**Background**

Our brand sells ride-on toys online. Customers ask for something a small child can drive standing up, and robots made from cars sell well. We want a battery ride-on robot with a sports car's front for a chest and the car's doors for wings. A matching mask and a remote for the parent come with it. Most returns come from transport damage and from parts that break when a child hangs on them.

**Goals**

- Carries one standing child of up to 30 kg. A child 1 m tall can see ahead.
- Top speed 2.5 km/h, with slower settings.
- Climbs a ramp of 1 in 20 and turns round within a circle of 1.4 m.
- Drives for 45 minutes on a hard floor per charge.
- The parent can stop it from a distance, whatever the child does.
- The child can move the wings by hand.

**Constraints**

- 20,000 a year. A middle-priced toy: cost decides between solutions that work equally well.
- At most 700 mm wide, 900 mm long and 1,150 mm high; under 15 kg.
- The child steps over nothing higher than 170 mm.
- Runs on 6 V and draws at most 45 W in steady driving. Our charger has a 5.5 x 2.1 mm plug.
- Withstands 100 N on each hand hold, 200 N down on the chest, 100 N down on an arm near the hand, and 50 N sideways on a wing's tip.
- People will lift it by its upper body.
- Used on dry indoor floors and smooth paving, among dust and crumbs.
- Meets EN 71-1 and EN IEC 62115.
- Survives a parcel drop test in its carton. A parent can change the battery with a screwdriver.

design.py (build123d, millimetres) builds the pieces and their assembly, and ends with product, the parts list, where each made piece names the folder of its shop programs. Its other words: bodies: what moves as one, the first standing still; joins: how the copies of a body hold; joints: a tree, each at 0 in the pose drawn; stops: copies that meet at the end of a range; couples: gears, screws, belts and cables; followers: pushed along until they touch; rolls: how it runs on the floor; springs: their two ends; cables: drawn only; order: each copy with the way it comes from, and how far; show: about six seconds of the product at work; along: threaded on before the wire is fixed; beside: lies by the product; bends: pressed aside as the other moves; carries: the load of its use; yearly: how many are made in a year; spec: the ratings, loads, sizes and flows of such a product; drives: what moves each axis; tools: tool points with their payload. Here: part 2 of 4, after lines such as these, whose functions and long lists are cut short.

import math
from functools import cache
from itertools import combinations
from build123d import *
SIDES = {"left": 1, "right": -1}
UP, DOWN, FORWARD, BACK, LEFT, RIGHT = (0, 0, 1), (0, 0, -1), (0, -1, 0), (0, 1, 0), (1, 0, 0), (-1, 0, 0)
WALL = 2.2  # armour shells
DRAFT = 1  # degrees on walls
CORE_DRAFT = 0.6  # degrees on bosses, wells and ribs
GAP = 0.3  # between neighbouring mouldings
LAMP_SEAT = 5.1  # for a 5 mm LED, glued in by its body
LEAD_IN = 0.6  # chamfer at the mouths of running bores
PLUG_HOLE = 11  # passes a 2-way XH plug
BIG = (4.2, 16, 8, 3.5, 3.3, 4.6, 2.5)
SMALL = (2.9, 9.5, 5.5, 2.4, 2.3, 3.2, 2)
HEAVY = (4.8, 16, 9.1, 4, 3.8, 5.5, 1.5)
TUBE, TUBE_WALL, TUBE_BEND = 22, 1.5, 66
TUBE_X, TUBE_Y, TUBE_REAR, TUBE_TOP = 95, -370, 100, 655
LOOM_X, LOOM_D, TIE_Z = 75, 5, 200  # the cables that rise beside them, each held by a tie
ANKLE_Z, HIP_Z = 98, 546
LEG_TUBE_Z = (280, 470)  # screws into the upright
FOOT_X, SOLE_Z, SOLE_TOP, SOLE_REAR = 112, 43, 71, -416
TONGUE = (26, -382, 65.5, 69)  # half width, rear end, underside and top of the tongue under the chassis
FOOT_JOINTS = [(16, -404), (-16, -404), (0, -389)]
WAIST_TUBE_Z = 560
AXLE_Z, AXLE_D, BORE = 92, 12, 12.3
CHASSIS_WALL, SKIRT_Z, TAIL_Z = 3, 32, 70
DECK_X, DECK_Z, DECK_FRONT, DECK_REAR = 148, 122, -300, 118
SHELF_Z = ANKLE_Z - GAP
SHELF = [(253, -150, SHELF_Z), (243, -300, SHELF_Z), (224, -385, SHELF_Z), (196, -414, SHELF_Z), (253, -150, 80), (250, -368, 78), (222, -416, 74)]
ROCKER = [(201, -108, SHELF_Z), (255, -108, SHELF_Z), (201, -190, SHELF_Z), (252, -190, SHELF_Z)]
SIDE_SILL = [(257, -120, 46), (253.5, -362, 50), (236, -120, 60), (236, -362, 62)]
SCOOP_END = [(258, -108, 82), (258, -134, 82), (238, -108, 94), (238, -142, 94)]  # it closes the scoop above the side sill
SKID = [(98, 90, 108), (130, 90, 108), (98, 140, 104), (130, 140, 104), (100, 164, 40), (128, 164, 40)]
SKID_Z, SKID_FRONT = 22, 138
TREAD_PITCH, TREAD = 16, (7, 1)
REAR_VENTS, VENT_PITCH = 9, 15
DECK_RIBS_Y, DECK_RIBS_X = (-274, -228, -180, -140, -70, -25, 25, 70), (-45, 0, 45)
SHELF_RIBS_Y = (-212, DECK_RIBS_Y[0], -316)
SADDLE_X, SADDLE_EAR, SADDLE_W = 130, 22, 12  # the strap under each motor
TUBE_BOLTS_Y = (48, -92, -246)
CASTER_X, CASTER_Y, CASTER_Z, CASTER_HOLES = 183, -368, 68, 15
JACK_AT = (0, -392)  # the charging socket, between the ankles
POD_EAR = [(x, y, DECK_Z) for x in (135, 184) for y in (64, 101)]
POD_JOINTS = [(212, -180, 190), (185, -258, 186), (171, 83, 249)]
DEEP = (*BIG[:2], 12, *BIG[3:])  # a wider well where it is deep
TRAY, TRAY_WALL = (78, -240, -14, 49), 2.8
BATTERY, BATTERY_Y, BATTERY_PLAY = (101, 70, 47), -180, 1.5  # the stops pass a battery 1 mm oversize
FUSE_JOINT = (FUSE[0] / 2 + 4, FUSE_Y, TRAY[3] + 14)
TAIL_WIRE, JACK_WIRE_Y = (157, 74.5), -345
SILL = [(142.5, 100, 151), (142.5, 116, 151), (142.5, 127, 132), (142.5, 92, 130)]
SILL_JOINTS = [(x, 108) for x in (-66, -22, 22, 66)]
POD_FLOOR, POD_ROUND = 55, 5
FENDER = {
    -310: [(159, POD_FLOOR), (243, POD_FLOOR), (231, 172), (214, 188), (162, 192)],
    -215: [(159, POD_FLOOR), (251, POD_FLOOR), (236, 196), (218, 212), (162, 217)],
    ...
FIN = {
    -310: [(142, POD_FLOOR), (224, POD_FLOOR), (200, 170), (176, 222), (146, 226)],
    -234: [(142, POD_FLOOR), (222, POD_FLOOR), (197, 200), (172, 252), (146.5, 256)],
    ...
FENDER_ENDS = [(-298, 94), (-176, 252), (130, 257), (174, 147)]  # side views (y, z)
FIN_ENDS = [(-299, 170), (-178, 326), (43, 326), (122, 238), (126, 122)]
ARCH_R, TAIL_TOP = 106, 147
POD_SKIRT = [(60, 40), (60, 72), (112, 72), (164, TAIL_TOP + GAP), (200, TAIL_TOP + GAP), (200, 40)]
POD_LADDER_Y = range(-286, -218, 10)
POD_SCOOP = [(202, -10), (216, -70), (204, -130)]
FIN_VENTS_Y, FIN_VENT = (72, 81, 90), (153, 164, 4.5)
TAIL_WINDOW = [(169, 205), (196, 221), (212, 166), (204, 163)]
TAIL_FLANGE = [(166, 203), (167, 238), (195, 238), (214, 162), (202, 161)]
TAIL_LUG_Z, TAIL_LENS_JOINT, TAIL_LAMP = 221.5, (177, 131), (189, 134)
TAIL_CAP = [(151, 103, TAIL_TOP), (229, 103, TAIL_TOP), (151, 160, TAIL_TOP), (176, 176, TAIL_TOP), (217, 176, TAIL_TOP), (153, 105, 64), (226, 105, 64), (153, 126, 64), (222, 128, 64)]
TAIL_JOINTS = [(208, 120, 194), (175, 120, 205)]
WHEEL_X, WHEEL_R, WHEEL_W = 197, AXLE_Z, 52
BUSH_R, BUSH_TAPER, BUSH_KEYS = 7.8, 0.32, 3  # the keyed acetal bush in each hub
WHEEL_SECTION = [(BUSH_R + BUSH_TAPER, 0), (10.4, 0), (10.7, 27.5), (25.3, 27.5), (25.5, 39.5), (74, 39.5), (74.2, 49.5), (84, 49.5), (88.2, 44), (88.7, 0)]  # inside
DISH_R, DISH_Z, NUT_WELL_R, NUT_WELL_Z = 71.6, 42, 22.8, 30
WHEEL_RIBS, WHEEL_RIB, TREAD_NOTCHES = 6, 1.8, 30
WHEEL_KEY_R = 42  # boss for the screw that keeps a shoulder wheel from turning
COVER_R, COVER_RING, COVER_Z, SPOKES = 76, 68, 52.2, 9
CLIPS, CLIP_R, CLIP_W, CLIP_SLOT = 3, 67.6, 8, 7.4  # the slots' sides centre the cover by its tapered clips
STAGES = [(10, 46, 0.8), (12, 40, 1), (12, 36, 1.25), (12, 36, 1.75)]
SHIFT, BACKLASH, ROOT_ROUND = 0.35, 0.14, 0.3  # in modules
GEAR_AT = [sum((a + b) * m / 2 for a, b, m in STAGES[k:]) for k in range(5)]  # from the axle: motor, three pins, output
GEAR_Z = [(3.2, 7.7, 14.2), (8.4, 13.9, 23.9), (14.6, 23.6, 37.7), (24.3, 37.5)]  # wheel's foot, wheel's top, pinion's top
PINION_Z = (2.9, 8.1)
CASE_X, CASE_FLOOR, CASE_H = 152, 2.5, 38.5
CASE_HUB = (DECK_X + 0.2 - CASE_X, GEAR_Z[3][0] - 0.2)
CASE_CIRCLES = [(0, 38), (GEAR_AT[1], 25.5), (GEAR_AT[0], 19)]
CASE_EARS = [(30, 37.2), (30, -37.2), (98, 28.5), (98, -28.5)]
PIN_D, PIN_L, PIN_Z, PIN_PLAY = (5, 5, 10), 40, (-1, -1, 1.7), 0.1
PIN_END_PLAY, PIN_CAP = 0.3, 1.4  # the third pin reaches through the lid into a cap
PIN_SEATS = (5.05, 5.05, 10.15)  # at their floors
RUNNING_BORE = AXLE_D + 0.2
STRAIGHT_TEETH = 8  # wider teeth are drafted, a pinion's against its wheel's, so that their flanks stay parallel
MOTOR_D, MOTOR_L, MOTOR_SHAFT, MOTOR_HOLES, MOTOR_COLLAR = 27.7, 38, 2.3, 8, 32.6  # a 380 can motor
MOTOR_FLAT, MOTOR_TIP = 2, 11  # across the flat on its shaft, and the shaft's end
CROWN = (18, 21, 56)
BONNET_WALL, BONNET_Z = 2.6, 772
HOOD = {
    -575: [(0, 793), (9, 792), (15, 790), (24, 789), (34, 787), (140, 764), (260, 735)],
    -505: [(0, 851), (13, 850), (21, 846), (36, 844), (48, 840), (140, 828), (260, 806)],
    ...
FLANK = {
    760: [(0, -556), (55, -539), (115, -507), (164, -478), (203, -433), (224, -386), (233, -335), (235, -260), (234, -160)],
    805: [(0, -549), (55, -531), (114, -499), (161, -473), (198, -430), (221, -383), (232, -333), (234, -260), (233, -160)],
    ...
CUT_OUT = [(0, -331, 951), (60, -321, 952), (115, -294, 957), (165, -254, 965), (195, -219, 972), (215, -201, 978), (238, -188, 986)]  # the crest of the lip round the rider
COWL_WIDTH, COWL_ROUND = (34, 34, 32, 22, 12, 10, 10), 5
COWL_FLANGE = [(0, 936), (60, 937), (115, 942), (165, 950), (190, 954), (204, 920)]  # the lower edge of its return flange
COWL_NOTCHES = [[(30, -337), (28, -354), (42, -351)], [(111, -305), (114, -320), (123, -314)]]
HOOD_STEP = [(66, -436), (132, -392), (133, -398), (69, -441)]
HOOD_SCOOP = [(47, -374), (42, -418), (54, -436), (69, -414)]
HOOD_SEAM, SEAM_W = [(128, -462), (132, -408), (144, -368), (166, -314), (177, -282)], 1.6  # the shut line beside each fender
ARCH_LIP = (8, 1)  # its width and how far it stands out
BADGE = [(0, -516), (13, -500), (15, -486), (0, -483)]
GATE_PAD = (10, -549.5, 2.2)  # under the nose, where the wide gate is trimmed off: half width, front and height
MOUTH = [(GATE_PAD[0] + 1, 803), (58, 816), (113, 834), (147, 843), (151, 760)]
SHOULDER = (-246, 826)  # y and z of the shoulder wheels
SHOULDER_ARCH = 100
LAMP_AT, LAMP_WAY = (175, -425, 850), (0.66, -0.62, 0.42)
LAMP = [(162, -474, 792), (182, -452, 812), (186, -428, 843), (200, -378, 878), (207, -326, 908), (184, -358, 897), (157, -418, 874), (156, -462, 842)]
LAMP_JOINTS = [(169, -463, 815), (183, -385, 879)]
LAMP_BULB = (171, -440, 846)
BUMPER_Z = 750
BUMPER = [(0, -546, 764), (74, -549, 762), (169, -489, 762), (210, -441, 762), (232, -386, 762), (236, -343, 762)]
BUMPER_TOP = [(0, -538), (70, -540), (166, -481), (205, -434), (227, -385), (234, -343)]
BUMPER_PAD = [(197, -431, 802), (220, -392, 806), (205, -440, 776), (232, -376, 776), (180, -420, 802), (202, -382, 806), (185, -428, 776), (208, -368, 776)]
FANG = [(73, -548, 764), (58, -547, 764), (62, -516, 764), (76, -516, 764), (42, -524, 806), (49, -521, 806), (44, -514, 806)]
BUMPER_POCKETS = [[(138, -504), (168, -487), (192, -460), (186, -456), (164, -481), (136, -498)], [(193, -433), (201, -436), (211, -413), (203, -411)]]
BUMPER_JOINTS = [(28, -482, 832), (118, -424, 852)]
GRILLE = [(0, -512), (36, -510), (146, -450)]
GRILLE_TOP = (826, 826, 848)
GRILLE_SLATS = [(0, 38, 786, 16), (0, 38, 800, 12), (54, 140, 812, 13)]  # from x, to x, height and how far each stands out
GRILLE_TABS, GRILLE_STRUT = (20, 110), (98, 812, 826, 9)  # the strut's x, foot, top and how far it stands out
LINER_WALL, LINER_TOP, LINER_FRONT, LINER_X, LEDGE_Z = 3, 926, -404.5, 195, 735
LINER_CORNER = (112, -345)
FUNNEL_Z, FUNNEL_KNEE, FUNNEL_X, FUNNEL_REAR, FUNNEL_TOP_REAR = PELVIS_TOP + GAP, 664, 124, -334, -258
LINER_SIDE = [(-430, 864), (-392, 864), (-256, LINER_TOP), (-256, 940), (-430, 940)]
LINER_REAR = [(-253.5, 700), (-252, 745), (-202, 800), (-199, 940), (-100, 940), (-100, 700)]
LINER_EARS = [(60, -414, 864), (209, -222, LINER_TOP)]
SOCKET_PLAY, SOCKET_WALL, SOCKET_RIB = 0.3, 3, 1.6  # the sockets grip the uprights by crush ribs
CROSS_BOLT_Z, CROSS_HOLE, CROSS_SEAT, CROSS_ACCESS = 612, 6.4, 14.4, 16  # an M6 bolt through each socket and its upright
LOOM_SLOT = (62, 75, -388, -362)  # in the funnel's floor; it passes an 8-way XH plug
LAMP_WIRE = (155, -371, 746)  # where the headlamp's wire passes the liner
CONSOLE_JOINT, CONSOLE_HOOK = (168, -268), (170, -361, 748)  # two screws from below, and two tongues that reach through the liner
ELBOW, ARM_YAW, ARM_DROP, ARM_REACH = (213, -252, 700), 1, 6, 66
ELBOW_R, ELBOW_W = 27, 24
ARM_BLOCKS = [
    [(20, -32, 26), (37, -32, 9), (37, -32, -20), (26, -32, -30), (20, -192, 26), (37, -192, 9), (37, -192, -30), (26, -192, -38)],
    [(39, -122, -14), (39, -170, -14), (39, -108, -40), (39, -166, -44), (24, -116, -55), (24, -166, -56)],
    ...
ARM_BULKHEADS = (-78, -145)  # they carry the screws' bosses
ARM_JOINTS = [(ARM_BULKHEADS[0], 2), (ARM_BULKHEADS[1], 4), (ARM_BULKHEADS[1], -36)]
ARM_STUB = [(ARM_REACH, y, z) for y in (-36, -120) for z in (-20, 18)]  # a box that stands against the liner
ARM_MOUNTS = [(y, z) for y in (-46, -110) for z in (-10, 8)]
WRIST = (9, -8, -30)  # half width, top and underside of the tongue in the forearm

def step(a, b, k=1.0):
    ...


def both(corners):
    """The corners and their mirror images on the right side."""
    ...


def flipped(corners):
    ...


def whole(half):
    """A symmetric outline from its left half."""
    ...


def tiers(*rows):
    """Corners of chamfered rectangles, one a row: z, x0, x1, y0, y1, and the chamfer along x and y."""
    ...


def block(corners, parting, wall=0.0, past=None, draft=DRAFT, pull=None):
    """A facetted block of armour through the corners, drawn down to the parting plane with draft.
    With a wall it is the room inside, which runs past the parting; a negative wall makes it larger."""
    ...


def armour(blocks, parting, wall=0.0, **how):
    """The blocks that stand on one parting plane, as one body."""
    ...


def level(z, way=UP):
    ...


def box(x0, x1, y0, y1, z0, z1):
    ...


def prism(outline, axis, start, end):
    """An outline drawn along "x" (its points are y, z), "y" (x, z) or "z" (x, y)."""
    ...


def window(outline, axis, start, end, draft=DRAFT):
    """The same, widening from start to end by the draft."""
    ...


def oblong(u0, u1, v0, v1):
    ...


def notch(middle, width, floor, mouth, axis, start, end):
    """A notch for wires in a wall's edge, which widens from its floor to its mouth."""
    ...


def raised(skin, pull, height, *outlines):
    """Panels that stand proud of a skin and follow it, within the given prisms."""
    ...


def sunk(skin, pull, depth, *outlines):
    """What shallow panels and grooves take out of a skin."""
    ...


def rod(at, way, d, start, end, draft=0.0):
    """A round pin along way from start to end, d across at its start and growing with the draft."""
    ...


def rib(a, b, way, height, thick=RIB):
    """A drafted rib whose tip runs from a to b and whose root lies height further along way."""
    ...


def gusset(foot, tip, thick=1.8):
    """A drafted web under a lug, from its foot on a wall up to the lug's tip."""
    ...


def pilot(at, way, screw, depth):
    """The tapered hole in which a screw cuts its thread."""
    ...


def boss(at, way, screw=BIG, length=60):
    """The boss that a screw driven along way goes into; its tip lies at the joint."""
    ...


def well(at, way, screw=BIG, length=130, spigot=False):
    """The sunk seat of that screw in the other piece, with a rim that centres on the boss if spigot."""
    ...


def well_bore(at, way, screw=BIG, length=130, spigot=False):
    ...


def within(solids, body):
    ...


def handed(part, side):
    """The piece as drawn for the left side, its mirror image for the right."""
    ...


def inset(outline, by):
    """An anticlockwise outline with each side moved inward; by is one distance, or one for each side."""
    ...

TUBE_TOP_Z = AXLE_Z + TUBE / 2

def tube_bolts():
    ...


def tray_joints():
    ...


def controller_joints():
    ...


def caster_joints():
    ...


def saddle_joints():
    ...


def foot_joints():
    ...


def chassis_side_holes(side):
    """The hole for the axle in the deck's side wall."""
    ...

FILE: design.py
@cache
def chassis_moulding():
    floor, under = level(SKID_Z), DECK_Z - CHASSIS_WALL
    deck = both([(DECK_X + 0.7, y, DECK_Z) for y in (DECK_FRONT - 1, DECK_REAR + 1.7)])
    blocks = [deck, both(SHELF), *(corners for left in (ROCKER, SIDE_SILL, SCOOP_END, SKID, POD_EAR) for corners in (left, flipped(left)))]
    skin, inside = armour(blocks, floor), armour(blocks, floor, CHASSIS_WALL / 2)
    ribs = [rib((-146.5, y, TUBE_TOP_Z), (146.5, y, TUBE_TOP_Z), UP, 18) for y in DECK_RIBS_Y]
    ribs += [rib((x, DECK_FRONT, 106), (x, DECK_REAR, 106), UP, 15) for x in DECK_RIBS_X]
    ribs += [rib((s * 111, y, 60), (s * 256, y, 60), UP, 61) for y in SHELF_RIBS_Y for s in (1, -1)]
    ribs += [rib((s * 111, -150, 58), (s * 111, -360, 58), UP, 63) for s in (1, -1)]
    ribs += [rib((-62, y, 60), (62, y, 60), UP, 61) for y in SHELF_RIBS_Y[1:]] + [rib((s * 62, SHELF_RIBS_Y[1], 58), (s * 62, -420, 58), UP, 63) for s in (1, -1)]
    # a lattice that ties the bosses of the casters and of the feet to the skirt
    tip, inner, outer = TONGUE[3] + 1, CASTER_X - CASTER_HOLES, CASTER_X + CASTER_HOLES
    lattice = [((111, CASTER_Y + CASTER_HOLES), (256, CASTER_Y + CASTER_HOLES)), ((inner - 18, CASTER_Y - CASTER_HOLES), (256, CASTER_Y - CASTER_HOLES)), ((62, FOOT_JOINTS[0][1]), (inner, FOOT_JOINTS[0][1]))]
    lattice += [((x, SHELF_RIBS_Y[2]), (x, -420)) for x in (inner, outer)] + [((FOOT_X + x, FOOT_JOINTS[2][1] + 2.5), (FOOT_X + x, -420)) for x, _ in FOOT_JOINTS]
    ribs += [rib((s * a[0], a[1], tip), (s * b[0], b[1], tip), UP, SHELF_Z - tip) for a, b in lattice for s in (1, -1)]
    bosses = [boss(at, UP, HEAVY) for at in tube_bolts()] + [boss(at, UP) for at in tray_joints() + saddle_joints() + caster_joints() + foot_joints()] + [boss(at, UP, SMALL) for at in controller_joints()]
    with BuildPart() as chassis:
        add(skin)
        add([box(x - TREAD[0] / 2, x + TREAD[0] / 2, DECK_FRONT + 14, 84, DECK_Z - 1, DECK_Z + TREAD[1]) for x in range(-8 * TREAD_PITCH, 9 * TREAD_PITCH, TREAD_PITCH)])
        add([block([(VENT_PITCH * (k - REAR_VENTS // 2) + i, y, 112) for i in (-4, 4) for y in (DECK_REAR - 3, DECK_REAR + 2.8)], floor) for k in range(REAR_VENTS)])
        add(armour(blocks, floor, CHASSIS_WALL), mode=Mode.SUBTRACT)
        # the lower edge: low skirts in front, high at the axle, and the two skids behind
        add(prism([(-430, 0), (SKID_FRONT, 0), (SKID_FRONT, SKID_Z), (DECK_REAR + 4, TAIL_Z), (-104.5, TAIL_Z), (-105.5, SKIRT_Z), (-430, SKIRT_Z + 8)], "x", -270, 270), mode=Mode.SUBTRACT)
        add(within(ribs + bosses, inside))
        add([pilot(at, UP, screw, under - at[2]) for screw, joints in ((BIG, tray_joints() + saddle_joints()), (SMALL, controller_joints())) for at in joints], mode=Mode.SUBTRACT)
        add([pilot(at, UP, BIG, SHELF_Z - CHASSIS_WALL - at[2]) for at in caster_joints() + foot_joints()], mode=Mode.SUBTRACT)
        for at in both(POD_JOINTS):
            reach = at[2] - (DECK_Z if at[1] > 0 else SHELF_Z)
            add(well(at, UP, DEEP, reach + 1))
            add(well_bore(at, UP, DEEP, reach), mode=Mode.SUBTRACT)
        for s in SIDES.values():
            slot = [(s * x, y, ANKLE_Z + 11) for x in (LOOM_X - 8, TUBE_X + TUBE / 2 + 2) for y in (TUBE_Y - TUBE / 2 - 2, DECK_FRONT + 5)]
            mortise = [(s * FOOT_X + i * (TONGUE[0] + 1), y, TONGUE[3] + GAP) for i in (1, -1) for y in (-420, -409)]
            add([block(slot, level(80)), block(mortise, floor), rod((s * TAIL_WIRE[0], TAIL_WIRE[1], DECK_Z), DOWN, PLUG_HOLE, -1, 4)], mode=Mode.SUBTRACT)
            # a seat for the motor's collar, open below
            ends, seat = (s * (DECK_X - 7), s * (DECK_X + 3)), MOTOR_COLLAR + 0.2
            add([rod((0, -GEAR_AT[0], AXLE_Z), LEFT, seat, *ends), notch(-GEAR_AT[0], seat, AXLE_Z, SKID_Z, "x", *ends)], mode=Mode.SUBTRACT)
        add(notch(JACK_WIRE_Y, 16, 85, 50, "x", -66, -58), mode=Mode.SUBTRACT)
        add([rod((x, y, 0), UP, BIG[5], under - 1, DECK_Z + 1) for x, y in SILL_JOINTS], mode=Mode.SUBTRACT)
        add(rod((*JACK_AT, 0), UP, 8.3, SHELF_Z - 4, SHELF_Z + 1), mode=Mode.SUBTRACT)
    return chassis.part


def make_chassis():
    with BuildPart() as chassis:
        add(chassis_moulding())
        add(chassis_side_holes(1) + chassis_side_holes(-1), mode=Mode.SUBTRACT)
    return chassis.part


def make_battery_tray():
    half, front, rear, floor = TRAY
    top, tub = level(TUBE_TOP_Z - GAP, DOWN), tiers((floor, -half, half, front, rear, 4, 4))
    length, width, _ = BATTERY
    stops = [rib((x, BATTERY_Y + j * (width / 2 + BATTERY_PLAY), floor + 22), (x + 24, BATTERY_Y + j * (width / 2 + BATTERY_PLAY), floor + 22), DOWN, 21) for x in (-44, 20) for j in (1, -1)]
    stops += [rib((i * (length / 2 + BATTERY_PLAY), BATTERY_Y - 20, floor + 14), (i * (length / 2 + BATTERY_PLAY), BATTERY_Y + 20, floor + 14), DOWN, 13) for i in (1, -1)]
    with BuildPart() as tray:
        add(block(tub, top))
        add(block(tub, top, TRAY_WALL), mode=Mode.SUBTRACT)
        add(stops + [well(at, UP, length=at[2] - floor - 1) for at in tray_joints()])
        add([well_bore(at, UP, length=55) for at in tray_joints()], mode=Mode.SUBTRACT)
        add(boss(FUSE_JOINT, DOWN, SMALL, 13))
        # notches for the wires
        for s in SIDES.values():
            add([notch(-118, 24, 88, 110, "x", s * (half - 6), s * (half + 6)), notch(s * 64, 16, 80, 110, "y", front - 6, front + 4), notch(s * 34, 10, 72, 110, "y", rear - 4, rear + 6)], mode=Mode.SUBTRACT)
        add([box(x - 1.5, x + 1.5, -100, -60, floor - 1, floor + 3) for x in range(-36, 37, 12)], mode=Mode.SUBTRACT)  # vents
    return tray.part


def make_sill():
    floor = level(DECK_Z)
    with BuildPart() as sill:
        add(block(both(SILL), floor))
        add(block(both(SILL), floor, WALL), mode=Mode.SUBTRACT)
        add(within([boss((x, y, DECK_Z), UP) for x, y in SILL_JOINTS], block(both(SILL), floor, WALL / 2)))
    return sill.part


def pod_body(rows, ends, wall):
    """A smooth loft through the rounded sections, cut to its side view."""
    sections = []
    for y, corners in rows.items():
        outline = Face(Wire.make_polygon([(x, y, z) for x, z in inset(corners, [-wall] + [wall] * 4)]))
        sections.append(outline.fillet_2d(POD_ROUND - wall, [v for v in outline.vertices() if v.Z > POD_FLOOR + 9]).outer_wire())
    return Solid.make_loft(sections) & block([(x, y, z) for x in (100, 300) for y, z in ends], level(POD_FLOOR - 9), wall)


@cache
def pod_skin(wall):
    return pod_body(FENDER, FENDER_ENDS, wall).fuse(pod_body(FIN, FIN_ENDS, wall))


def tail_face(z, depth=0.0):
    """The y of the pod's slanted tail at a height, or so deep behind it."""
    (y1, z1), (y0, z0) = FENDER_ENDS[2:]
    slope = (y0 - y1) / (z1 - z0)
    return y0 - slope * (z - z0) - depth * math.hypot(1, slope)


def tail_slab(outline, outer, inner, smaller=0.0):
    """An outline on the tail, drawn straight down from one depth to another."""
    slab = prism([(tail_face(z, depth), z) for z, depth in ((130, outer), (240, outer), (240, inner), (130, inner))], "x", 150, 230)
    return window(inset([(x, tail_face(z)) for x, z in outline], smaller), "z", 245, 125, CORE_DRAFT) & slab


@cache
def pod():
    skin, lens_at = pod_skin(0), (*TAIL_LENS_JOINT, TAIL_LUG_Z + 2)
    with BuildPart() as shell:
        add(skin)
        add(raised(pod_body(FENDER, FENDER_ENDS, 0), UP, 2.6, *(prism(oblong(205 - (y + 218) * 0.15, 225 - (y + 218) * 0.15, y, y + 5), "z", 90, 210) for y in POD_LADDER_Y)))
        add(sunk(pod_body(FENDER, FENDER_ENDS, 0), UP, 1.1, prism(POD_SCOOP, "z", 215, 260)), mode=Mode.SUBTRACT)
        add(sunk(pod_body(FIN, FIN_ENDS, 0), UP, 1.4, *(prism(oblong(*FIN_VENT[:2], y, y + FIN_VENT[2]), "z", 255, 305) for y in FIN_VENTS_Y)), mode=Mode.SUBTRACT)
        add(pod_skin(WALL), mode=Mode.SUBTRACT)
        add(box(130, 270, -320, 70, 40, ANKLE_Z), mode=Mode.SUBTRACT)
        add(box(130, DECK_X + 1.5, -320, 140, 40, DECK_Z + GAP), mode=Mode.SUBTRACT)
        add(box(DECK_X, 214, 60, 200, 40, TAIL_TOP + GAP), mode=Mode.SUBTRACT)
        add(prism(POD_SKIRT, "x", 200, 270), mode=Mode.SUBTRACT)
        add(rod((200, 0, AXLE_Z), LEFT, 2 * ARCH_R, 0, 70), mode=Mode.SUBTRACT)
        add(prism([(-ARCH_R - 12, 40), (ARCH_R + 4, 40), (ARCH_R - 1, AXLE_Z + 22), (-ARCH_R + 6, AXLE_Z + 34), (-ARCH_R - 12, AXLE_Z)], "x", 200, 270), mode=Mode.SUBTRACT)
        add(tail_slab(TAIL_WINDOW, -1, WALL + 1), mode=Mode.SUBTRACT)
        add(within([boss(at, UP) for at in POD_JOINTS + TAIL_JOINTS] + [boss(lens_at, UP, SMALL)], pod_skin(WALL / 2)))
    return shell.part


def make_left_pod():
    return pod()


def make_right_pod():
    return handed(pod(), -1)


@cache
def tail_lens():
    top = TAIL_LUG_Z + 2
    with BuildPart() as lens:
        add(tail_slab(TAIL_FLANGE, WALL + 0.1, WALL + 1.8) & box(150, 230, 100, 200, TAIL_FLANGE[-1][1] - 7, top))
        add(tail_slab(TAIL_WINDOW, 0.2, WALL + 0.5, GAP) & prism(inset(TAIL_WINDOW[::-1], [-9, 0, 5, -9]), "y", 130, 180))
        add(prism(oblong(171, 195, 125, tail_face(top, WALL + 0.6)), "z", TAIL_LUG_Z, top))
        add([rod((*at, TAIL_LUG_Z), UP, d, -1, 3) for at, d in ((TAIL_LENS_JOINT, SMALL[5]), (TAIL_LAMP, LAMP_SEAT))], mode=Mode.SUBTRACT)
    return lens.part


def make_left_tail_lens():
    return tail_lens()


def make_right_tail_lens():
    return handed(tail_lens(), -1)


@cache
def tail_cap():
    top, floor = level(TAIL_TOP, DOWN), TAIL_CAP[-1][2]
    with BuildPart() as cap:
        add(block(TAIL_CAP, top))
        add(block(TAIL_CAP, top, WALL), mode=Mode.SUBTRACT)
        add(within([well(at, UP, DEEP, at[2] - floor) for at in TAIL_JOINTS], block(TAIL_CAP, top, WALL / 2, past=70)))
        add([well_bore(at, UP, DEEP, at[2] - floor) for at in TAIL_JOINTS], mode=Mode.SUBTRACT)
    return cap.part


def make_left_tail_cap():
    return tail_cap()


def make_right_tail_cap():
    return handed(tail_cap(), -1)


# ---------------------------------------------------------------- wheels and drives


def turned(points):
    """A ring from its section (r, z)."""
    return Solid.revolve(Face(Wire.make_polygon([(r, 0, z) for r, z in points])), 360, Axis.Z)


def ring_of(solid, count, start=0.0):
    return [solid.rotate(Axis.Z, start + 360 * k / count) for k in range(count)]


def polar(r, degrees, z=0.0):
    return (r * math.cos(math.radians(degrees)), r * math.sin(math.radians(degrees)), z)


def bush_keys(play=0.0):
    return ring_of(rib((BUSH_R - 0.4, 0, 12 + play), (BUSH_R + 1.2 + play, 0, 12 + play), DOWN, 12 + 2 * play, 1.6 + play), BUSH_KEYS, 30)


def make_wheel():
    with BuildPart() as wheel:
        with BuildSketch(Plane.XZ):
            with BuildLine():
                Polyline((DISH_R + 0.2, WHEEL_W), (DISH_R, DISH_Z), (NUT_WELL_R + 0.2, DISH_Z), (NUT_WELL_R, NUT_WELL_Z), (BUSH_R, NUT_WELL_Z), *WHEEL_SECTION, (90.4, 0), (WHEEL_R - 0.4, 3), (WHEEL_R, 26), (WHEEL_R - 0.4, 43))
                RadiusArc((WHEEL_R - 0.4, 43), (83, WHEEL_W), -9)
                Line((83, WHEEL_W), (DISH_R + 0.2, WHEEL_W))
            make_face()
        revolve(axis=Axis.Z)
        add(ring_of(prism([(85, WHEEL_W + 0.4), (WHEEL_R + 0.4, 42), (WHEEL_R + 2, WHEEL_W + 1)], "y", -1.2, 1.2), TREAD_NOTCHES, 6), mode=Mode.SUBTRACT)
        inner = turned([(9.2, 0), (89.5, 0), (89.5, 44), (84, 50.5), (73, 50.5), (73, 41), (24, 41), (24, 29), (9.2, 29)])
        add(ring_of(rib((6, 0, 0), (90, 0, 0), UP, 51, WHEEL_RIB) & inner, WHEEL_RIBS, 30))
        chord = WHEEL_KEY_R * math.tan(math.pi / WHEEL_RIBS)
        add([boss((WHEEL_KEY_R, 0, 0), UP, length=41), rib((WHEEL_KEY_R, -chord, 1), (WHEEL_KEY_R, chord, 1), UP, 40)])
        add([pilot((WHEEL_KEY_R, 0, 0), UP, BIG, 43), *bush_keys(0.2)], mode=Mode.SUBTRACT)
        slot = oblong(CLIP_R - 1.4, CLIP_R + 3.4, 39, DISH_Z + 1)
        add(ring_of(prism(slot, "y", -CLIP_SLOT / 2, CLIP_SLOT / 2), CLIPS), mode=Mode.SUBTRACT)
    return wheel.part


def make_bush():
    outside = BUSH_R + 0.02
    with BuildPart() as bush:
        with BuildSketch(Plane.XZ):
            Polygon((0, 0), (outside + BUSH_TAPER, 0), (outside, NUT_WELL_Z), (0, NUT_WELL_Z), align=None)
        revolve(axis=Axis.Z)
        add(bush_keys())
        add(running_bore(RUNNING_BORE, 0, NUT_WELL_Z), mode=Mode.SUBTRACT)
    return bush.part


def cover(open_centre):
    top, hub, half = COVER_Z + 2.2, 27 if open_centre else 21, 180 / SPOKES
    with BuildPart() as plate:
        add(turned([(COVER_RING, COVER_Z), (COVER_R, COVER_Z), (COVER_R - 0.1, COVER_Z + 1.6), (COVER_R - 3, top + 0.6), (COVER_RING + 1.5, top + 0.6), (COVER_RING + 0.05, top - 0.6)]))
        # forked spokes
        bar = lambda a, b: rib(polar(*a, top), polar(*b, top), DOWN, 2.2, 4.6)
        for fork in (1, -1):
            add(ring_of(bar((hub - 2, half + fork * 7), (54, half + fork * 5)) + bar((53, half + fork * 4.8), (COVER_RING + 2.5, half + fork * 11)), SPOKES))
        if open_centre:
            add(turned([(NUT_WELL_R - 0.6, COVER_Z), (hub + 1, COVER_Z), (hub, top + 0.3), (NUT_WELL_R - 0.2, top + 0.3)]))
        else:
            add(turned([(0, top + 1), (13, top + 1), (16, COVER_Z), (hub + 1, COVER_Z), (hub, top + 0.3), (17, top + 0.5), (14, top + 3.2), (0, top + 3.2)]))
        # clips that reach through the wheel's dish; a blade between the spokes frees their barbs
        hook = [(CLIP_R - 0.7, COVER_Z + 1.2), (CLIP_R - 0.9, 39.4), (CLIP_R - 2, 39.4), (CLIP_R - 2, 38.8), (CLIP_R - 0.6, 35), (CLIP_R + 0.6, 35), (CLIP_R + 1.9, COVER_Z + 1.2)]
        add(ring_of(prism(hook, "y", -CLIP_W, CLIP_W) & block([(x, y, 34) for x in (60, 75) for y in (0.3 - CLIP_W / 2, CLIP_W / 2 - 0.3)], level(top, DOWN)), CLIPS))
    return plate.part


def make_wheel_cover():
    return cover(False)


def make_shoulder_cover():
    return cover(True)


def tooth_outline(count, module, shift, z, phase, grow=0.0):
    """Involute teeth of 20 degrees, so much fuller all round; the first tooth's middle lies at phase."""
    pitch, angle = count * module / 2, math.radians(20)
    base, tip, root = pitch * math.cos(angle), pitch + module * (1 + shift - 0.15 * (shift > 0)) + grow, pitch - module * (1.25 - shift) + grow
    involute = lambda r: (lambda a: math.tan(a) - a)(math.acos(min(base / r, 1)))
    half = lambda r: math.degrees((module * (math.pi / 2 + 2 * shift * math.tan(angle) - BACKLASH / 2)) / (2 * pitch) + grow / base + involute(pitch) - involute(r))
    start = max(base, root + ROOT_ROUND * module)
    radii, edges = [start + (tip - start) * k for k in (0, 0.45, 1)], []
    for k in range(count):
        a, b = (phase + 360 * n / count for n in (k, k + 1))
        rise, fall = ([polar(r, a + way * half(r), z) for r in radii[::-way]] for way in (-1, 1))
        gap = [fall[-1], polar(root, (a + b) / 2, z), polar(start, b - half(start), z)]  # the root is one round
        edges += [Edge.make_three_point_arc(*rise), Edge.make_line(rise[-1], fall[0]), Edge.make_three_point_arc(*fall), Edge.make_three_point_arc(*gap)]
    return Wire(edges)


def teeth(count, module, shift, z0, z1, phase, draft=0.0):
    """With a draft they are thinner at the top, with a negative one at the foot."""
    if not draft or z1 - z0 <= STRAIGHT_TEETH:
        return Solid.extrude(Face(tooth_outline(count, module, shift, z0, phase)), (0, 0, z1 - z0))
    grow = (z1 - z0) / 2 * math.tan(math.radians(draft))
    return Solid.make_loft([tooth_outline(count, module, shift, z, phase, g) for z, g in ((z0, grow), (z1, -grow))], ruled=True)


def running_bore(d, z0, z1):
    """A parallel bore with a lead-in at each mouth; it is drilled out after moulding."""
    r = d / 2
    return turned([(0, z0), (r + LEAD_IN, z0), (r, z0 + LEAD_IN), (r, z1 - LEAD_IN), (r + LEAD_IN, z1), (0, z1)])


def gear_wheel(stage, hub):
    """The driven wheel of a stage: a rim and a hub under a web."""
    _, count, module = STAGES[stage]
    foot, top = GEAR_Z[stage][:2]
    rim = module * (count / 2 - 1.25 - SHIFT) - 1.2 - module
    return teeth(count, module, -SHIFT, foot, top, 180 / count, -CORE_DRAFT) - turned([(hub, foot - 1), (rim, foot - 1), (rim - 0.15, top - 2.5), (hub + 0.15, top - 2.5)])


def compound_gear(stage):
    count, _, module = STAGES[stage + 1]
    foot, web, top = GEAR_Z[stage]
    with BuildPart() as gear:
        add(gear_wheel(stage, PIN_D[stage] / 2 + 2.2))
        add(teeth(count, module, SHIFT, web, top, 180, CORE_DRAFT))
        add(running_bore(PIN_D[stage] + PIN_PLAY, foot, top), mode=Mode.SUBTRACT)
    return gear.part


def make_first_gear():
    return compound_gear(0)


def make_second_gear():
    return compound_gear(1)


def make_third_gear():
    return compound_gear(2)


def motor_flat(z0, z1):
    return box(MOTOR_FLAT - MOTOR_SHAFT / 2, 2, -2, 2, z0, z1)


def pinion_bore(z0, z1):
    return rod((0, 0, 0), UP, MOTOR_SHAFT - 0.02, z0, z1) - motor_flat(z0 - 1, z1 + 1)


def make_pinion(foot=PINION_Z[0], top=PINION_Z[1]):
    with BuildPart() as pinion:
        add(teeth(STAGES[0][0], STAGES[0][2], SHIFT, foot, top, 180))
        add(pinion_bore(foot - 1, top + 1), mode=Mode.SUBTRACT)
    return pinion.part


def make_output_gear():
    inner, outer, end = CROWN
    (foot, web), face, hub = GEAR_Z[3], WHEEL_X - CASE_X, AXLE_D / 2 + 2.7
    with BuildPart() as gear:
        add(gear_wheel(3, hub))
        add(turned([(4, web), (hub + 0.1, web), (hub, face - GAP), (4, face - GAP)]))
        add(turned([(inner - 0.25, web), (outer + 0.25, web), (outer, end), (inner, end)]))
        # slots that take the wheel's ribs
        add(ring_of(rib((14, 0, face - 0.6), (25, 0, face - 0.6), UP, 13, WHEEL_RIB + 0.5), WHEEL_RIBS, 30), mode=Mode.SUBTRACT)
        add(running_bore(RUNNING_BORE, foot, face - GAP), mode=Mode.SUBTRACT)
    return gear.part


def case_outline(z, by=0.0):
    """Arcs round the gears, joined by their tangents."""
    circles = [(x, r - by) for x, r in CASE_CIRCLES]
    turns = [math.degrees(math.acos((r0 - r1) / (x1 - x0))) for (x0, r0), (x1, r1) in zip(circles, circles[1:])]
    on = lambda k, a: step((circles[k][0], 0, z), polar(circles[k][1], a))
    edges = [Edge.make_three_point_arc(on(0, turns[0]), on(0, 180), on(0, -turns[0])), Edge.make_three_point_arc(on(2, turns[1]), on(2, 0), on(2, -turns[1]))]
    for s in (1, -1):
        edges += [Edge.make_line(on(k, s * turns[k]), on(k + 1, s * turns[k])) for k in (0, 1)]
        edges.append(Edge.make_three_point_arc(on(1, s * turns[0]), on(1, s * sum(turns) / 2), on(1, s * turns[1])))
    return Face(Wire.combine(edges)[0])


def make_gear_case():
    motor = (GEAR_AT[0], 0, 0)
    with BuildPart() as case:
        extrude(case_outline(CASE_H), CASE_H, dir=DOWN, taper=DRAFT)
        add([rod((x, y, CASE_H), UP, 7, -9, 0, 2) for x, y in CASE_EARS])
        extrude(case_outline(CASE_H, 2.2), CASE_H - CASE_FLOOR, dir=DOWN, taper=DRAFT, mode=Mode.SUBTRACT)
        add([rod((x, 0, 0), UP, d + 3.4, -3, 1, 2) for x, d in zip(GEAR_AT[1:3], PIN_SEATS)])
        for x, d, z, (foot, *_) in zip(GEAR_AT[1:4], PIN_SEATS, PIN_Z, GEAR_Z):
            add(rod((x, 0, 0), DOWN, d + 3.4, 0.2 - foot, -1, CORE_DRAFT))
            add(rod((x, 0, 0), UP, d, z, foot, CORE_DRAFT), mode=Mode.SUBTRACT)
        add([rod((0, 0, 0), UP, AXLE_D + 5, CASE_HUB[1], 1, CORE_DRAFT), rod((0, 0, 0), UP, AXLE_D + 5, CASE_HUB[0], 1, 2)])
        add(rod(motor, UP, MOTOR_COLLAR - 0.2, -11, 0.5, CORE_DRAFT))
        add([rod(motor, DOWN, MOTOR_D + 0.3, 0, 12, CORE_DRAFT), rod(motor, UP, 10.2, -1, 3), running_bore(RUNNING_BORE, *CASE_HUB)], mode=Mode.SUBTRACT)
        add([rod((GEAR_AT[0], s * MOTOR_HOLES, 0), UP, 2.9, -1, 3) for s in (1, -1)] + [pilot((x, y, CASE_H), DOWN, SMALL, 10) for x, y in CASE_EARS], mode=Mode.SUBTRACT)
    return case.part


def make_gear_lid():
    top, floors = CASE_H + 2.5, [z + PIN_L + PIN_END_PLAY for z in PIN_Z]
    with BuildPart() as lid:
        extrude(case_outline(CASE_H), 2.5, dir=UP)
        add([rod((x, y, 0), UP, 8, CASE_H, top) for x, y in CASE_EARS])
        add(Solid.extrude(case_outline(CASE_H, 2.45), (0, 0, -1.6)) - Solid.extrude(case_outline(CASE_H, 3.7), (0, 0, -2)))  # locating lip
        add(rod((GEAR_AT[3], 0, 0), UP, PIN_SEATS[2] + 3.4, floors[2] + PIN_CAP, top - 1, 2))
        for x, d, floor, (*_, end) in zip(GEAR_AT[1:4], PIN_SEATS, floors, GEAR_Z):
            add(rod((x, 0, 0), UP, d + 3.2, end + 0.2, CASE_H + 1, CORE_DRAFT))
            add(rod((x, 0, 0), UP, d, floor, end, CORE_DRAFT), mode=Mode.SUBTRACT)
        add([rod((x, y, 0), UP, SMALL[5], CASE_H - 0.1, top + 1) for x, y in CASE_EARS] + [rod((0, 0, 0), UP, 2 * CROWN[1] + 1.4, CASE_H - 1, top + 1)], mode=Mode.SUBTRACT)
    return lid.part


def make_motor_saddle():
    r, thick = MOTOR_D / 2 + 0.05, BIG[6]
    with BuildPart() as saddle:
        add(rod((0, 0, 0), LEFT, 2 * (r + thick), -SADDLE_W, SADDLE_W))
        add(box(-SADDLE_W, SADDLE_W, -SADDLE_EAR - 5, SADDLE_EAR + 5, -thick, 0))
        add(block([(i * SADDLE_W / 2, j * 40, -20) for i in (1, -1) for j in (1, -1)], level(0, DOWN)), mode=Mode.INTERSECT)
        add([rod((0, 0, 0), LEFT, 2 * r, -SADDLE_W, SADDLE_W)] + [rod((0, j * SADDLE_EAR, 0), DOWN, BIG[5], -1, 4) for j in (1, -1)], mode=Mode.SUBTRACT)
    return saddle.part


AXLE_HALF, AXLE_THREAD = WHEEL_X + NUT_WELL_Z + 21, 20


def make_axle():
    with BuildPart() as axle:
        Cylinder(AXLE_D / 2, 2 * AXLE_HALF, rotation=(0, 90, 0))
        chamfer(axle.edges().filter_by(GeomType.CIRCLE), 1.5)
    return axle.part


def upright_holes():
    """Where each hole's axis meets the tube's middle, its direction, its diameter and whether it goes through both walls."""
    deck = [((0, y, AXLE_Z), way, d, False) for way, d in ((UP, HEAVY[5]), (DOWN, 10.2)) for y in TUBE_BOLTS_Y]  # the screws' heads pass the lower wall
    return [((0, 0, AXLE_Z), LEFT, AXLE_D + 0.2, True), ((0, TUBE_Y, CROSS_BOLT_Z), LEFT, CROSS_HOLE, True), *deck, *(((0, TUBE_Y, z), BACK, BIG[4], False) for z in (*LEG_TUBE_Z, WAIST_TUBE_Z))]


def make_upright():
    with BuildPart() as tube:
        with BuildLine() as path:
            FilletPolyline((0, TUBE_REAR, AXLE_Z), (0, TUBE_Y, AXLE_Z), (0, TUBE_Y, TUBE_TOP), radius=TUBE_BEND)
        with BuildSketch(Plane(origin=(0, TUBE_REAR, AXLE_Z), x_dir=LEFT, z_dir=FORWARD)):
            RectangleRounded(TUBE, TUBE, 2 * TUBE_WALL)
            RectangleRounded(TUBE - 2 * TUBE_WALL, TUBE - 2 * TUBE_WALL, TUBE_WALL, mode=Mode.SUBTRACT)
        sweep(path=path.wire())
        add([rod(at, way, d, -TUBE * through, TUBE) for at, way, d, through in upright_holes()], mode=Mode.SUBTRACT)
    return tube.part


# ---------------------------------------------------------------- chest, arms and wings


@cache
def hood(wall):
    """All that lies under the bonnet's top."""
    sections = []
    for k, (y, half) in enumerate(HOOD.items()):
        (y0, a), (y1, b) = list(HOOD.items())[max(k - 1, 0)], list(HOOD.items())[min(k + 1, len(HOOD) - 1)]
        drop = wall * math.hypot(1, (b[4][1] - a[4][1]) / (y1 - y0))
        left, right = ([(s * x, y, z - drop) for x, z in half] for s in (1, -1))
        edges = [Edge.make_three_point_arc(right[1], left[0], left[1]) if half[0][1] > half[1][1] else Edge.make_three_point_arc(right[1], step(left[0], UP, 0.3), left[1])]
        edges += [Edge.make_line(p, q) for p, q in zip(left[1:4], left[2:5])] + [Edge.make_spline(left[4:])]
        feet = [left[-1], (left[-1][0], y, 700), (right[-1][0], y, 700), right[-1]]
        edges += [Edge.make_line(p, q) for p, q in zip(feet, feet[1:])] + [Edge.make_spline(right[:3:-1])] + [Edge.make_line(p, q) for p, q in zip(right[4:1:-1], right[3:0:-1])]
        sections.append(Wire(edges))
    return Solid.make_loft(sections)


@cache
def flank(wall):
    """All that lies within the bonnet's sides and nose, or so deep under them."""
    rows, sections = [[Vector(x, y, z) for x, y in half] for z, half in FLANK.items()], []
    for k, row in enumerate(rows):
        half = []
        for i, p in enumerate(row):
            along = row[min(i + 1, len(row) - 1)] - row[i - 1] if i else Vector(LEFT)
            normal = along.cross(rows[min(k + 1, len(rows) - 1)][i] - rows[max(k - 1, 0)][i]).normalized()
            out = Vector(normal.X, normal.Y, 0)
            half.append(tuple(p - out * (wall / out.length**2)))
        points = flipped(half[:0:-1]) + half
        curve = Edge.make_spline(points, parameters=list(range(len(points))))
        sections.append(Wire([curve, Edge.make_line(points[-1], points[0])]))
    return Solid.make_loft(sections)


def hood_z(x, y):
    return max(p.Z for p, _ in hood(0).find_intersection_points(Axis((x, y, 0), UP)))


def cut_out(by):
    """Stations along the rider's cut-out, so far into the bonnet, each with the way into it."""
    crest = flipped(CUT_OUT[:0:-1]) + CUT_OUT
    ways = [Vector(x, -220, 0).normalized() for x, _, _ in crest]
    return [(Vector(at) + out * by, out) for at, out in zip(crest, ways)]

def opening(by):
    """All that lies behind the cut-out."""
    edge = [(at.X, at.Y, 700) for at, _ in cut_out(by)]
    around = [edge[-1], (270, edge[-1][1], 700), (270, -100, 700), (-270, -100, 700), (-270, edge[0][1], 700), edge[0]]
    return Solid.extrude(Face(Wire([Edge.make_spline(edge), *Wire.make_polygon(around, close=False).edges()])), (0, 0, 320))


@cache
def cowl(wall):
    """The lip that rises round the rider's cut-out, rolls over and turns down as a flange."""
    sections, lean = [], math.radians(2 * DRAFT)
    for (crest, out), width in zip(cut_out(COWL_ROUND / 2), COWL_WIDTH[:0:-1] + COWL_WIDTH):
        centre, foot, run = crest - Vector(0, 0, COWL_ROUND), crest + out * (width - COWL_ROUND / 2), width - COWL_ROUND / 2
        fall = centre.Z - hood_z(foot.X, foot.Y)
        slope = math.atan2(fall, run) + math.asin(COWL_ROUND / math.hypot(fall, run))
        roll = [centre + (out * math.sin(a) + Vector(UP) * math.cos(a)) * (COWL_ROUND - wall) for a in (slope, -0.4, lean - math.pi / 2)]
        front = roll[0] + (out - Vector(UP) * math.tan(slope)) * (width + 10)
        rear = roll[2] - (Vector(UP) + out * math.tan(lean)) * (roll[2].Z - 870)
        sections.append(Wire([Edge.make_three_point_arc(*roll), *Wire.make_polygon([roll[2], rear, Vector(front.X, front.Y, 870), front, roll[0]], close=False).edges()]))
    return Solid.make_loft(sections)


@cache
def bonnet_skin(wall):
    return (hood(wall) - opening(4)).fuse(cowl(wall)) & flank(wall)


def lamp_plane(side=1):
    return Plane(origin=flipped([LAMP_AT])[0] if side < 0 else LAMP_AT, z_dir=(side * LAMP_WAY[0], *LAMP_WAY[1:]))


def lamp_prism(by):
    """The headlamp's outline, made smaller by so much, drawn through the bonnet's corner."""
    plane = lamp_plane()
    outline = inset([tuple(plane.to_local_coords(Vector(p)))[:2] for p in LAMP], by)
    return Solid.extrude(Face(Wire.make_polygon([plane.from_local_coords((u, v, -48)) for u, v in outline])), plane.z_dir * 75)


def lamp_point(near, depth):
    """Where the lamp's axis through near meets the flank at that depth."""
    way = lamp_plane().z_dir
    return tuple(max((p for p, _ in flank(depth).find_intersection_points(Axis(near, way))), key=way.dot))


def liner_ears():
    return both(LINER_EARS)


def bonnet_side_holes(side):
    """The window behind the headlamp's lens."""
    plane = lamp_plane()
    rim = [plane.from_local_coords(p) for p in inset([tuple(plane.to_local_coords(Vector(p)))[:2] for p in LAMP], 3.6)]
    outline = [lamp_point(tuple(p + (q - p) * t), BONNET_WALL / 2)[1:] for p, q in zip(rim, rim[1:] + rim[:1]) for t in (0.25, 0.75)]
    return [handed(window(outline, "x", 140, 230, CORE_DRAFT), side)]


@cache
def bonnet_moulding():
    skin, (y, z), (wide, proud) = bonnet_skin(0), SHOULDER, ARCH_LIP
    r = SHOULDER_ARCH + wide
    lip = (rod((0, y, z), LEFT, 2 * r, 205, 250) & box(205, 250, y - r, y + 20, z + 8, z + r)) + prism([(y - r - 3, 765), (y, 765), (y, z + 8), (y - math.sqrt(r * r - 64), z + 8)], "x", 205, 250) & flank(-proud)
    with BuildPart() as bonnet:
        add(skin)
        add(raised(hood(0), UP, 1.8, prism(whole(BADGE), "z", 820, 900)))
        add([handed(lip, s) for s in SIDES.values()])
        add(block([(i * GATE_PAD[0], GATE_PAD[1] + j, MOUTH[0][1] + GATE_PAD[2]) for i in (1, -1) for j in (0, 2)], level(MOUTH[0][1] - 1)))
        seam = HOOD_SEAM + [(u + SEAM_W, v) for u, v in HOOD_SEAM[::-1]]
        for depth, outline in ((1.3, HOOD_STEP), (1.1, HOOD_SCOOP), (0.8, seam)):
            add(sunk(hood(0), UP, depth, *(prism(o, "z", 830, 965) for o in (outline, flipped(outline)))), mode=Mode.SUBTRACT)
        add(sunk(cowl(0), UP, 1.4, *(prism(o, "z", 915, 970) for n in COWL_NOTCHES for o in (n, flipped(n)))), mode=Mode.SUBTRACT)
        add(bonnet_skin(BONNET_WALL), mode=Mode.SUBTRACT)
        add(prism(whole([(0, 700), (COWL_FLANGE[-1][0], 700), *COWL_FLANGE[::-1]]), "y", -345, -100) & opening(5.5), mode=Mode.SUBTRACT)
        add(box(-260, 260, -600, -100, 700, BONNET_Z + GAP), mode=Mode.SUBTRACT)
        add(rod((0, y, z), LEFT, 2 * SHOULDER_ARCH, -260, 260), mode=Mode.SUBTRACT)
        add(prism([(y - SHOULDER_ARCH - 4, 760), (-100, 760), (-100, z + 116), (y + 12, z + SHOULDER_ARCH - 1), (y - SHOULDER_ARCH + 0.4, z + 8)], "x", -260, 260), mode=Mode.SUBTRACT)
        add(prism(whole(MOUTH), "y", -600, -440), mode=Mode.SUBTRACT)
        add([block(c, level(BUMPER_Z), -0.5) for c in (BUMPER_PAD, flipped(BUMPER_PAD))], mode=Mode.SUBTRACT)
        keepers = [rib((x, GRILLE[0][1] - 3, GRILLE_TOP[0] + 0.1), (x, GRILLE[0][1] + 8, GRILLE_TOP[0] + 0.1), UP, 30) for x in (-16, 16)]  # they hold the grille down
        add(within([boss(at, UP) for at in both(BUMPER_JOINTS) + liner_ears()] + keepers, bonnet_skin(BONNET_WALL / 2)))
    return bonnet.part


def make_bonnet():
    with BuildPart() as bonnet:
        add(bonnet_moulding())
        add(bonnet_side_holes(1) + bonnet_side_holes(-1), mode=Mode.SUBTRACT)
    return bonnet.part


REFLECTOR_DEPTH = (BONNET_WALL + 0.1, BONNET_WALL + 1.9)


def lamp_joints():
    return [lamp_point(near, REFLECTOR_DEPTH[1] + 5) for near in LAMP_JOINTS]


def lamp_bulb():
    return lamp_point(LAMP_BULB, REFLECTOR_DEPTH[1] + 10)


@cache
def head_lens():
    way = lamp_plane().z_dir
    with BuildPart() as lens:
        add(flank(-2) & lamp_prism(0))
        add(flank(-0.1), mode=Mode.SUBTRACT)
        add(within([boss(at, way, SMALL, 16) for at in lamp_joints()], flank(-1)))
    return lens.part


@cache
def reflector():
    way, bulb = lamp_plane().z_dir, lamp_bulb()
    with BuildPart() as dish:
        add(lamp_prism(1) & flank(REFLECTOR_DEPTH[0]))
        add(flank(REFLECTOR_DEPTH[1]), mode=Mode.SUBTRACT)
        add(within([rod(bulb, way, 11, 0, 18, 28)] + [rod(at, way, 9, -SMALL[6], 10, 2) for at in lamp_joints()], flank(sum(REFLECTOR_DEPTH) / 2)))
        add([rod(bulb, way, 8.6, 2, 19, 28), rod(bulb, way, LAMP_SEAT, -1, 3)] + [rod(at, way, 5.6, 0, 12, 2) + rod(at, way, SMALL[5], -3, 1) for at in lamp_joints()], mode=Mode.SUBTRACT)
    return dish.part


def make_left_head_lens():
    return head_lens()


def make_right_head_lens():
    return handed(head_lens(), -1)


def make_left_reflector():
    return reflector()


def make_right_reflector():
    return handed(reflector(), -1)


def grille_y(x):
    (x0, y0), (x1, y1) = GRILLE[:2] if x < GRILLE[1][0] else GRILLE[1:]
    return y0 + (y1 - y0) * (x - x0) / (x1 - x0)


def grille_tab(x, play=0.0):
    rim = [(x + i * (6 + play), grille_y(abs(x + i * 6)) + j) for i, j in ((-1, -play), (1, -play), (1, 2.4 + play), (-1, 2.4 + play))]
    return prism(rim, "z", BONNET_Z - WALL - 0.5, BONNET_Z + 1)


def make_bumper():
    floor = level(BUMPER_Z)
    blocks = [both(BUMPER + [(x, y, BONNET_Z) for x, y in BUMPER_TOP]), BUMPER_PAD, flipped(BUMPER_PAD), FANG, flipped(FANG)]
    with BuildPart() as bumper:
        add(armour(blocks, floor))
        add(sunk(armour(blocks, floor), UP, 1.2, *(prism(o, "z", 756, 810) for p in BUMPER_POCKETS for o in (p, flipped(p)))), mode=Mode.SUBTRACT)
        add(armour(blocks, floor, WALL), mode=Mode.SUBTRACT)
        add(block(both([(LINER_CORNER[0], LINER_FRONT + 1.5, 800), (LINER_X - 1, LINER_CORNER[1] + 1, 800), (LINER_X - 1, -300, 800)]), level(740), -GAP), mode=Mode.SUBTRACT)
        add([well(at, UP, length=at[2] - BONNET_Z + 1) for at in both(BUMPER_JOINTS)])
        add([well_bore(at, UP, length=at[2] - BONNET_Z) for at in both(BUMPER_JOINTS)], mode=Mode.SUBTRACT)
        add([rod((x, y, BONNET_Z), DOWN, 12, -1, 4) for x, y, _ in both(LINER_EARS[:1])], mode=Mode.SUBTRACT)  # the driver passes here
        add([rod((s * (LAMP_WIRE[0] + 17), LAMP_WIRE[1] - 9, BONNET_Z), DOWN, PLUG_HOLE, -1, 4) for s in SIDES.values()], mode=Mode.SUBTRACT)  # the headlamps' wires rise here
        add([grille_tab(s * x, 0.15) for x in GRILLE_TABS for s in (1, -1)], mode=Mode.SUBTRACT)
    return bumper.part


def make_grille():
    front = flipped(GRILLE[:0:-1]) + GRILLE
    cell = lambda x, z: prism([(x + 5 * math.cos(a * math.pi / 3), z + 4 * math.sin(a * math.pi / 3)) for a in range(6)], "y", -520, -440)
    with BuildPart() as grille:
        add(prism(front + [(x, y + 2.4) for x, y in front[::-1]], "z", BONNET_Z + 0.1, 860))
        add(prism(whole([(0, 760), (150, 760), *((x + 4 * (x > 100), z) for (x, _), z in zip(GRILLE[::-1], GRILLE_TOP[::-1]))]), "y", -520, -440), mode=Mode.INTERSECT)
        for x0, x1, z, reach in GRILLE_SLATS:
            for s in (1, -1) if x0 else (1,):
                ends = [(s * x, grille_y(abs(x))) for x in (x0 or -x1, x1)]
                add(rib(*((x, y - reach, z) for x, y in ends), BACK, reach + 2, 2) & prism([(x, y + 1.2) for x, y in front] + [(150, -560), (-150, -560)], "z", 760, 860))
        x, foot, top, reach = GRILLE_STRUT
        add([rib((s * x, grille_y(x) - reach, foot), (s * x, grille_y(x) - reach, top), BACK, reach + 1.2, 1.8) for s in (1, -1)])
        add([cell(s * (x + 9 * (row % 2)), 780 + 5.5 * row) for row in range(5) for x in range(76, 132, 18) for s in (1, -1)], mode=Mode.SUBTRACT)
        add([grille_tab(s * x) for x in GRILLE_TABS for s in (1, -1)])
    return grille.part


LEAN = math.tan(math.radians(DRAFT))


def shoulder_plane(side):
    """On the liner's cheek, at the shoulder wheel's axis, Z outward and X up."""
    return Plane(origin=(side * (LINER_X - (LINER_TOP - SHOULDER[1]) * LEAN), *SHOULDER), x_dir=(side * LEAN, 0, 1), z_dir=(side, 0, -LEAN))


def arm_place(side):
    return Pos(side * ELBOW[0], *ELBOW[1:]) * Rot(Z=-side * ARM_YAW) * Rot(Y=side * DRAFT) * Rot(X=ARM_DROP)


def arm_point(side, x, y, z):
    return tuple((arm_place(side) * Pos(side * x, y, z)).position)


def arm_mounts(side):
    return [arm_point(side, -ARM_REACH, y, z) for y, z in ARM_MOUNTS]


def arm_way(side):
    return step(arm_point(side, 1, 0, 0), arm_point(side, 0, 0, 0), -1)


def shoulder_key(side):
    return tuple(shoulder_plane(side).from_local_coords((WHEEL_KEY_R, 0, 0)))


def socket_half(z):
    """Half the inside width of an upright's socket."""
    return TUBE / 2 + SOCKET_PLAY + (TUBE_TOP - z) * math.tan(math.radians(CORE_DRAFT))


def cross_bolt(side, out=0.0):
    return (side * (TUBE_X + out), TUBE_Y, CROSS_BOLT_Z)


def liner_side_holes(side):
    """For the shoulder's bolt and screw, the forearm's screws, the headlamp's plug, the console's tongue and the cross bolt."""
    way, (x, y, z) = (side, 0, 0), CONSOLE_HOOK
    holes = [(tuple(shoulder_plane(side).origin), AXLE_D + 0.6), (shoulder_key(side), BIG[5] + 0.2), *((at, BIG[5] + 0.4) for at in arm_mounts(side))]
    pins = [rod(at, way, d, -LINER_WALL - 1.5, 1.5) for at, d in holes] + [rod((0, *LAMP_WIRE[1:]), way, PLUG_HOLE, LAMP_WIRE[0] - 18, LAMP_WIRE[0] + 12)]
    pins.append(window(oblong(y + 1.5, y + 11, LEDGE_Z + LINER_WALL - 0.3, z), "x", side * (x - 16), side * (x + 14)))
    return pins + [rod(cross_bolt(side), way, CROSS_HOLE, -CROSS_SEAT - 2, CROSS_SEAT + 1) + rod(cross_bolt(side), way, CROSS_ACCESS, CROSS_SEAT, FUNNEL_X + 10 - TUBE_X, DRAFT)]


def console_joints():
    return both([(*CONSOLE_JOINT, LEDGE_Z + LINER_WALL)])


@cache
def liner_moulding():
    top = level(LINER_TOP, DOWN)
    tub = [(LINER_CORNER[0], LINER_FRONT, LEDGE_Z), (LINER_X, LINER_CORNER[1], LEDGE_Z), (LINER_X, -150, LEDGE_Z)]
    (x, y, z), way = arm_mounts(1)[0], arm_way(1)
    side = lambda v: x - (way[1] * (v - y) + way[2] * (LINER_TOP - z)) / way[0]
    chest = [(LINER_CORNER[0], LINER_FRONT, FUNNEL_KNEE), (side(-375), -375, FUNNEL_KNEE), (side(FUNNEL_TOP_REAR), FUNNEL_TOP_REAR, FUNNEL_KNEE + 12), (side(-290), -290, FUNNEL_KNEE)]
    funnel = [(LINER_CORNER[0], LINER_FRONT, FUNNEL_Z), (FUNNEL_X, -395.9, FUNNEL_Z), (FUNNEL_X, FUNNEL_REAR, FUNNEL_Z), (FUNNEL_X + 8, -284, FUNNEL_KNEE + 8)]
    blocks = [both(tub), both(chest), both(funnel)]
    with BuildPart() as liner:
        add(armour(blocks, top))
        add(armour(blocks, top, LINER_WALL), mode=Mode.SUBTRACT)
        add([prism(outline, "x", -220, 220) for outline in (LINER_SIDE, LINER_REAR)], mode=Mode.SUBTRACT)
        for x, y, z in liner_ears():
            add(box(x - 9, x + 9, y - 7, LINER_FRONT + 2.5, z - LINER_WALL, z) if y < LINER_FRONT else box(math.copysign(LINER_X - 1.5, x), x + math.copysign(7, x), y - 9, y + 9, z - LINER_WALL, z))
            under, s = z - LINER_WALL, math.copysign(1, x)
            add([gusset((x + k, LINER_FRONT + 2.4, under - 25), (x + k, y - 6, under)) if y < LINER_FRONT else gusset((s * (LINER_X - 1.2), y + k, under - 6), (x + s * 6, y + k, under)) for k in (-7.4, 7.4)])
            add(rod((x, y, z), DOWN, BIG[5], -1, 4), mode=Mode.SUBTRACT)
        # sockets for the uprights, webbed to the front, rear and side walls
        foot, aside, high = socket_half(FUNNEL_Z), TUBE / 2 + SOCKET_PLAY + SOCKET_WALL / 2, TUBE_TOP - FUNNEL_Z - 1
        for s in SIDES.values():
            x = s * TUBE_X
            socket = [(x + i * foot, TUBE_Y + j * foot, TUBE_TOP) for i in (1, -1) for j in (1, -1)]
            webs = [rib((x + k * aside, LINER_FRONT, TUBE_TOP), (x + k * aside, FUNNEL_TOP_REAR, TUBE_TOP), DOWN, high, SOCKET_RIB) for k in (1, -1)]
            webs += [rib((x, TUBE_Y + k * aside, TUBE_TOP), (x + s * 50, TUBE_Y + k * aside, TUBE_TOP), DOWN, high, SOCKET_RIB) for k in (1, -1)]
            add([block(socket, level(FUNNEL_Z), -SOCKET_WALL, past=-1, draft=CORE_DRAFT), *within(webs, armour(blocks, top, LINER_WALL / 2))])
            crush = [Pos(x, TUBE_Y) * Rot(Z=90 * k) * prism([(TUBE / 2 - 0.02, TUBE_TOP + 1), (TUBE / 2 - 0.02, FUNNEL_Z + 3), (foot, FUNNEL_Z), (foot + 1, FUNNEL_Z), (foot + 1, TUBE_TOP + 1)], "y", v - SOCKET_RIB / 2, v + SOCKET_RIB / 2) for k in range(4) for v in (-6, 6)]
            add(block(socket, level(FUNNEL_Z), past=1, draft=CORE_DRAFT).cut(*crush), mode=Mode.SUBTRACT)
            add(box(s * LOOM_SLOT[0], s * LOOM_SLOT[1], *LOOM_SLOT[2:], FUNNEL_Z - 1, FUNNEL_Z + LINER_WALL + 0.5), mode=Mode.SUBTRACT)
        add([rod(at, DOWN, BIG[5] + 0.4, -1, LINER_WALL + 1) for at in console_joints()], mode=Mode.SUBTRACT)
    return liner.part


def make_liner():
    with BuildPart() as liner:
        add(liner_moulding())
        add(liner_side_holes(1) + liner_side_holes(-1), mode=Mode.SUBTRACT)
    return liner.part


def arm_body(way, wall=0.0, past=None):
    """The half of the left forearm on the outer (1) or the inner (-1) side of its seam."""
    seam = Plane(origin=(0, 0, 0), z_dir=(way, 0, 0))
    elbow = rod((0, 0, 0), (-way, 0, 0), 2 * (ELBOW_R - wall - 0.5), wall - ELBOW_W, float(bool(wall)) if past is None else past, DRAFT)
    return armour(ARM_BLOCKS if way > 0 else [flipped(c) for c in (*ARM_BLOCKS, ARM_STUB)], seam, wall, past=past).fuse(elbow)


def wrist_notch(way):
    half, top, under = WRIST
    return block([(way * (half + 0.2), y, z) for y in (-208, -201) for z in (top + 0.4, under - 0.4)], Plane(origin=(0, 0, 0), z_dir=(way, 0, 0)), past=1)


def arm_joints():
    return [(6, y, z) for y, z in ARM_JOINTS]


def arm_bulkheads(x, way):
    bores = [rod(at, LEFT, 6, -80, 80) for at in arm_joints()]
    return [rib((x, y, -60), (x, y, 34), way, ARM_REACH, 1.2).cut(*bores) for y in ARM_BULKHEADS]
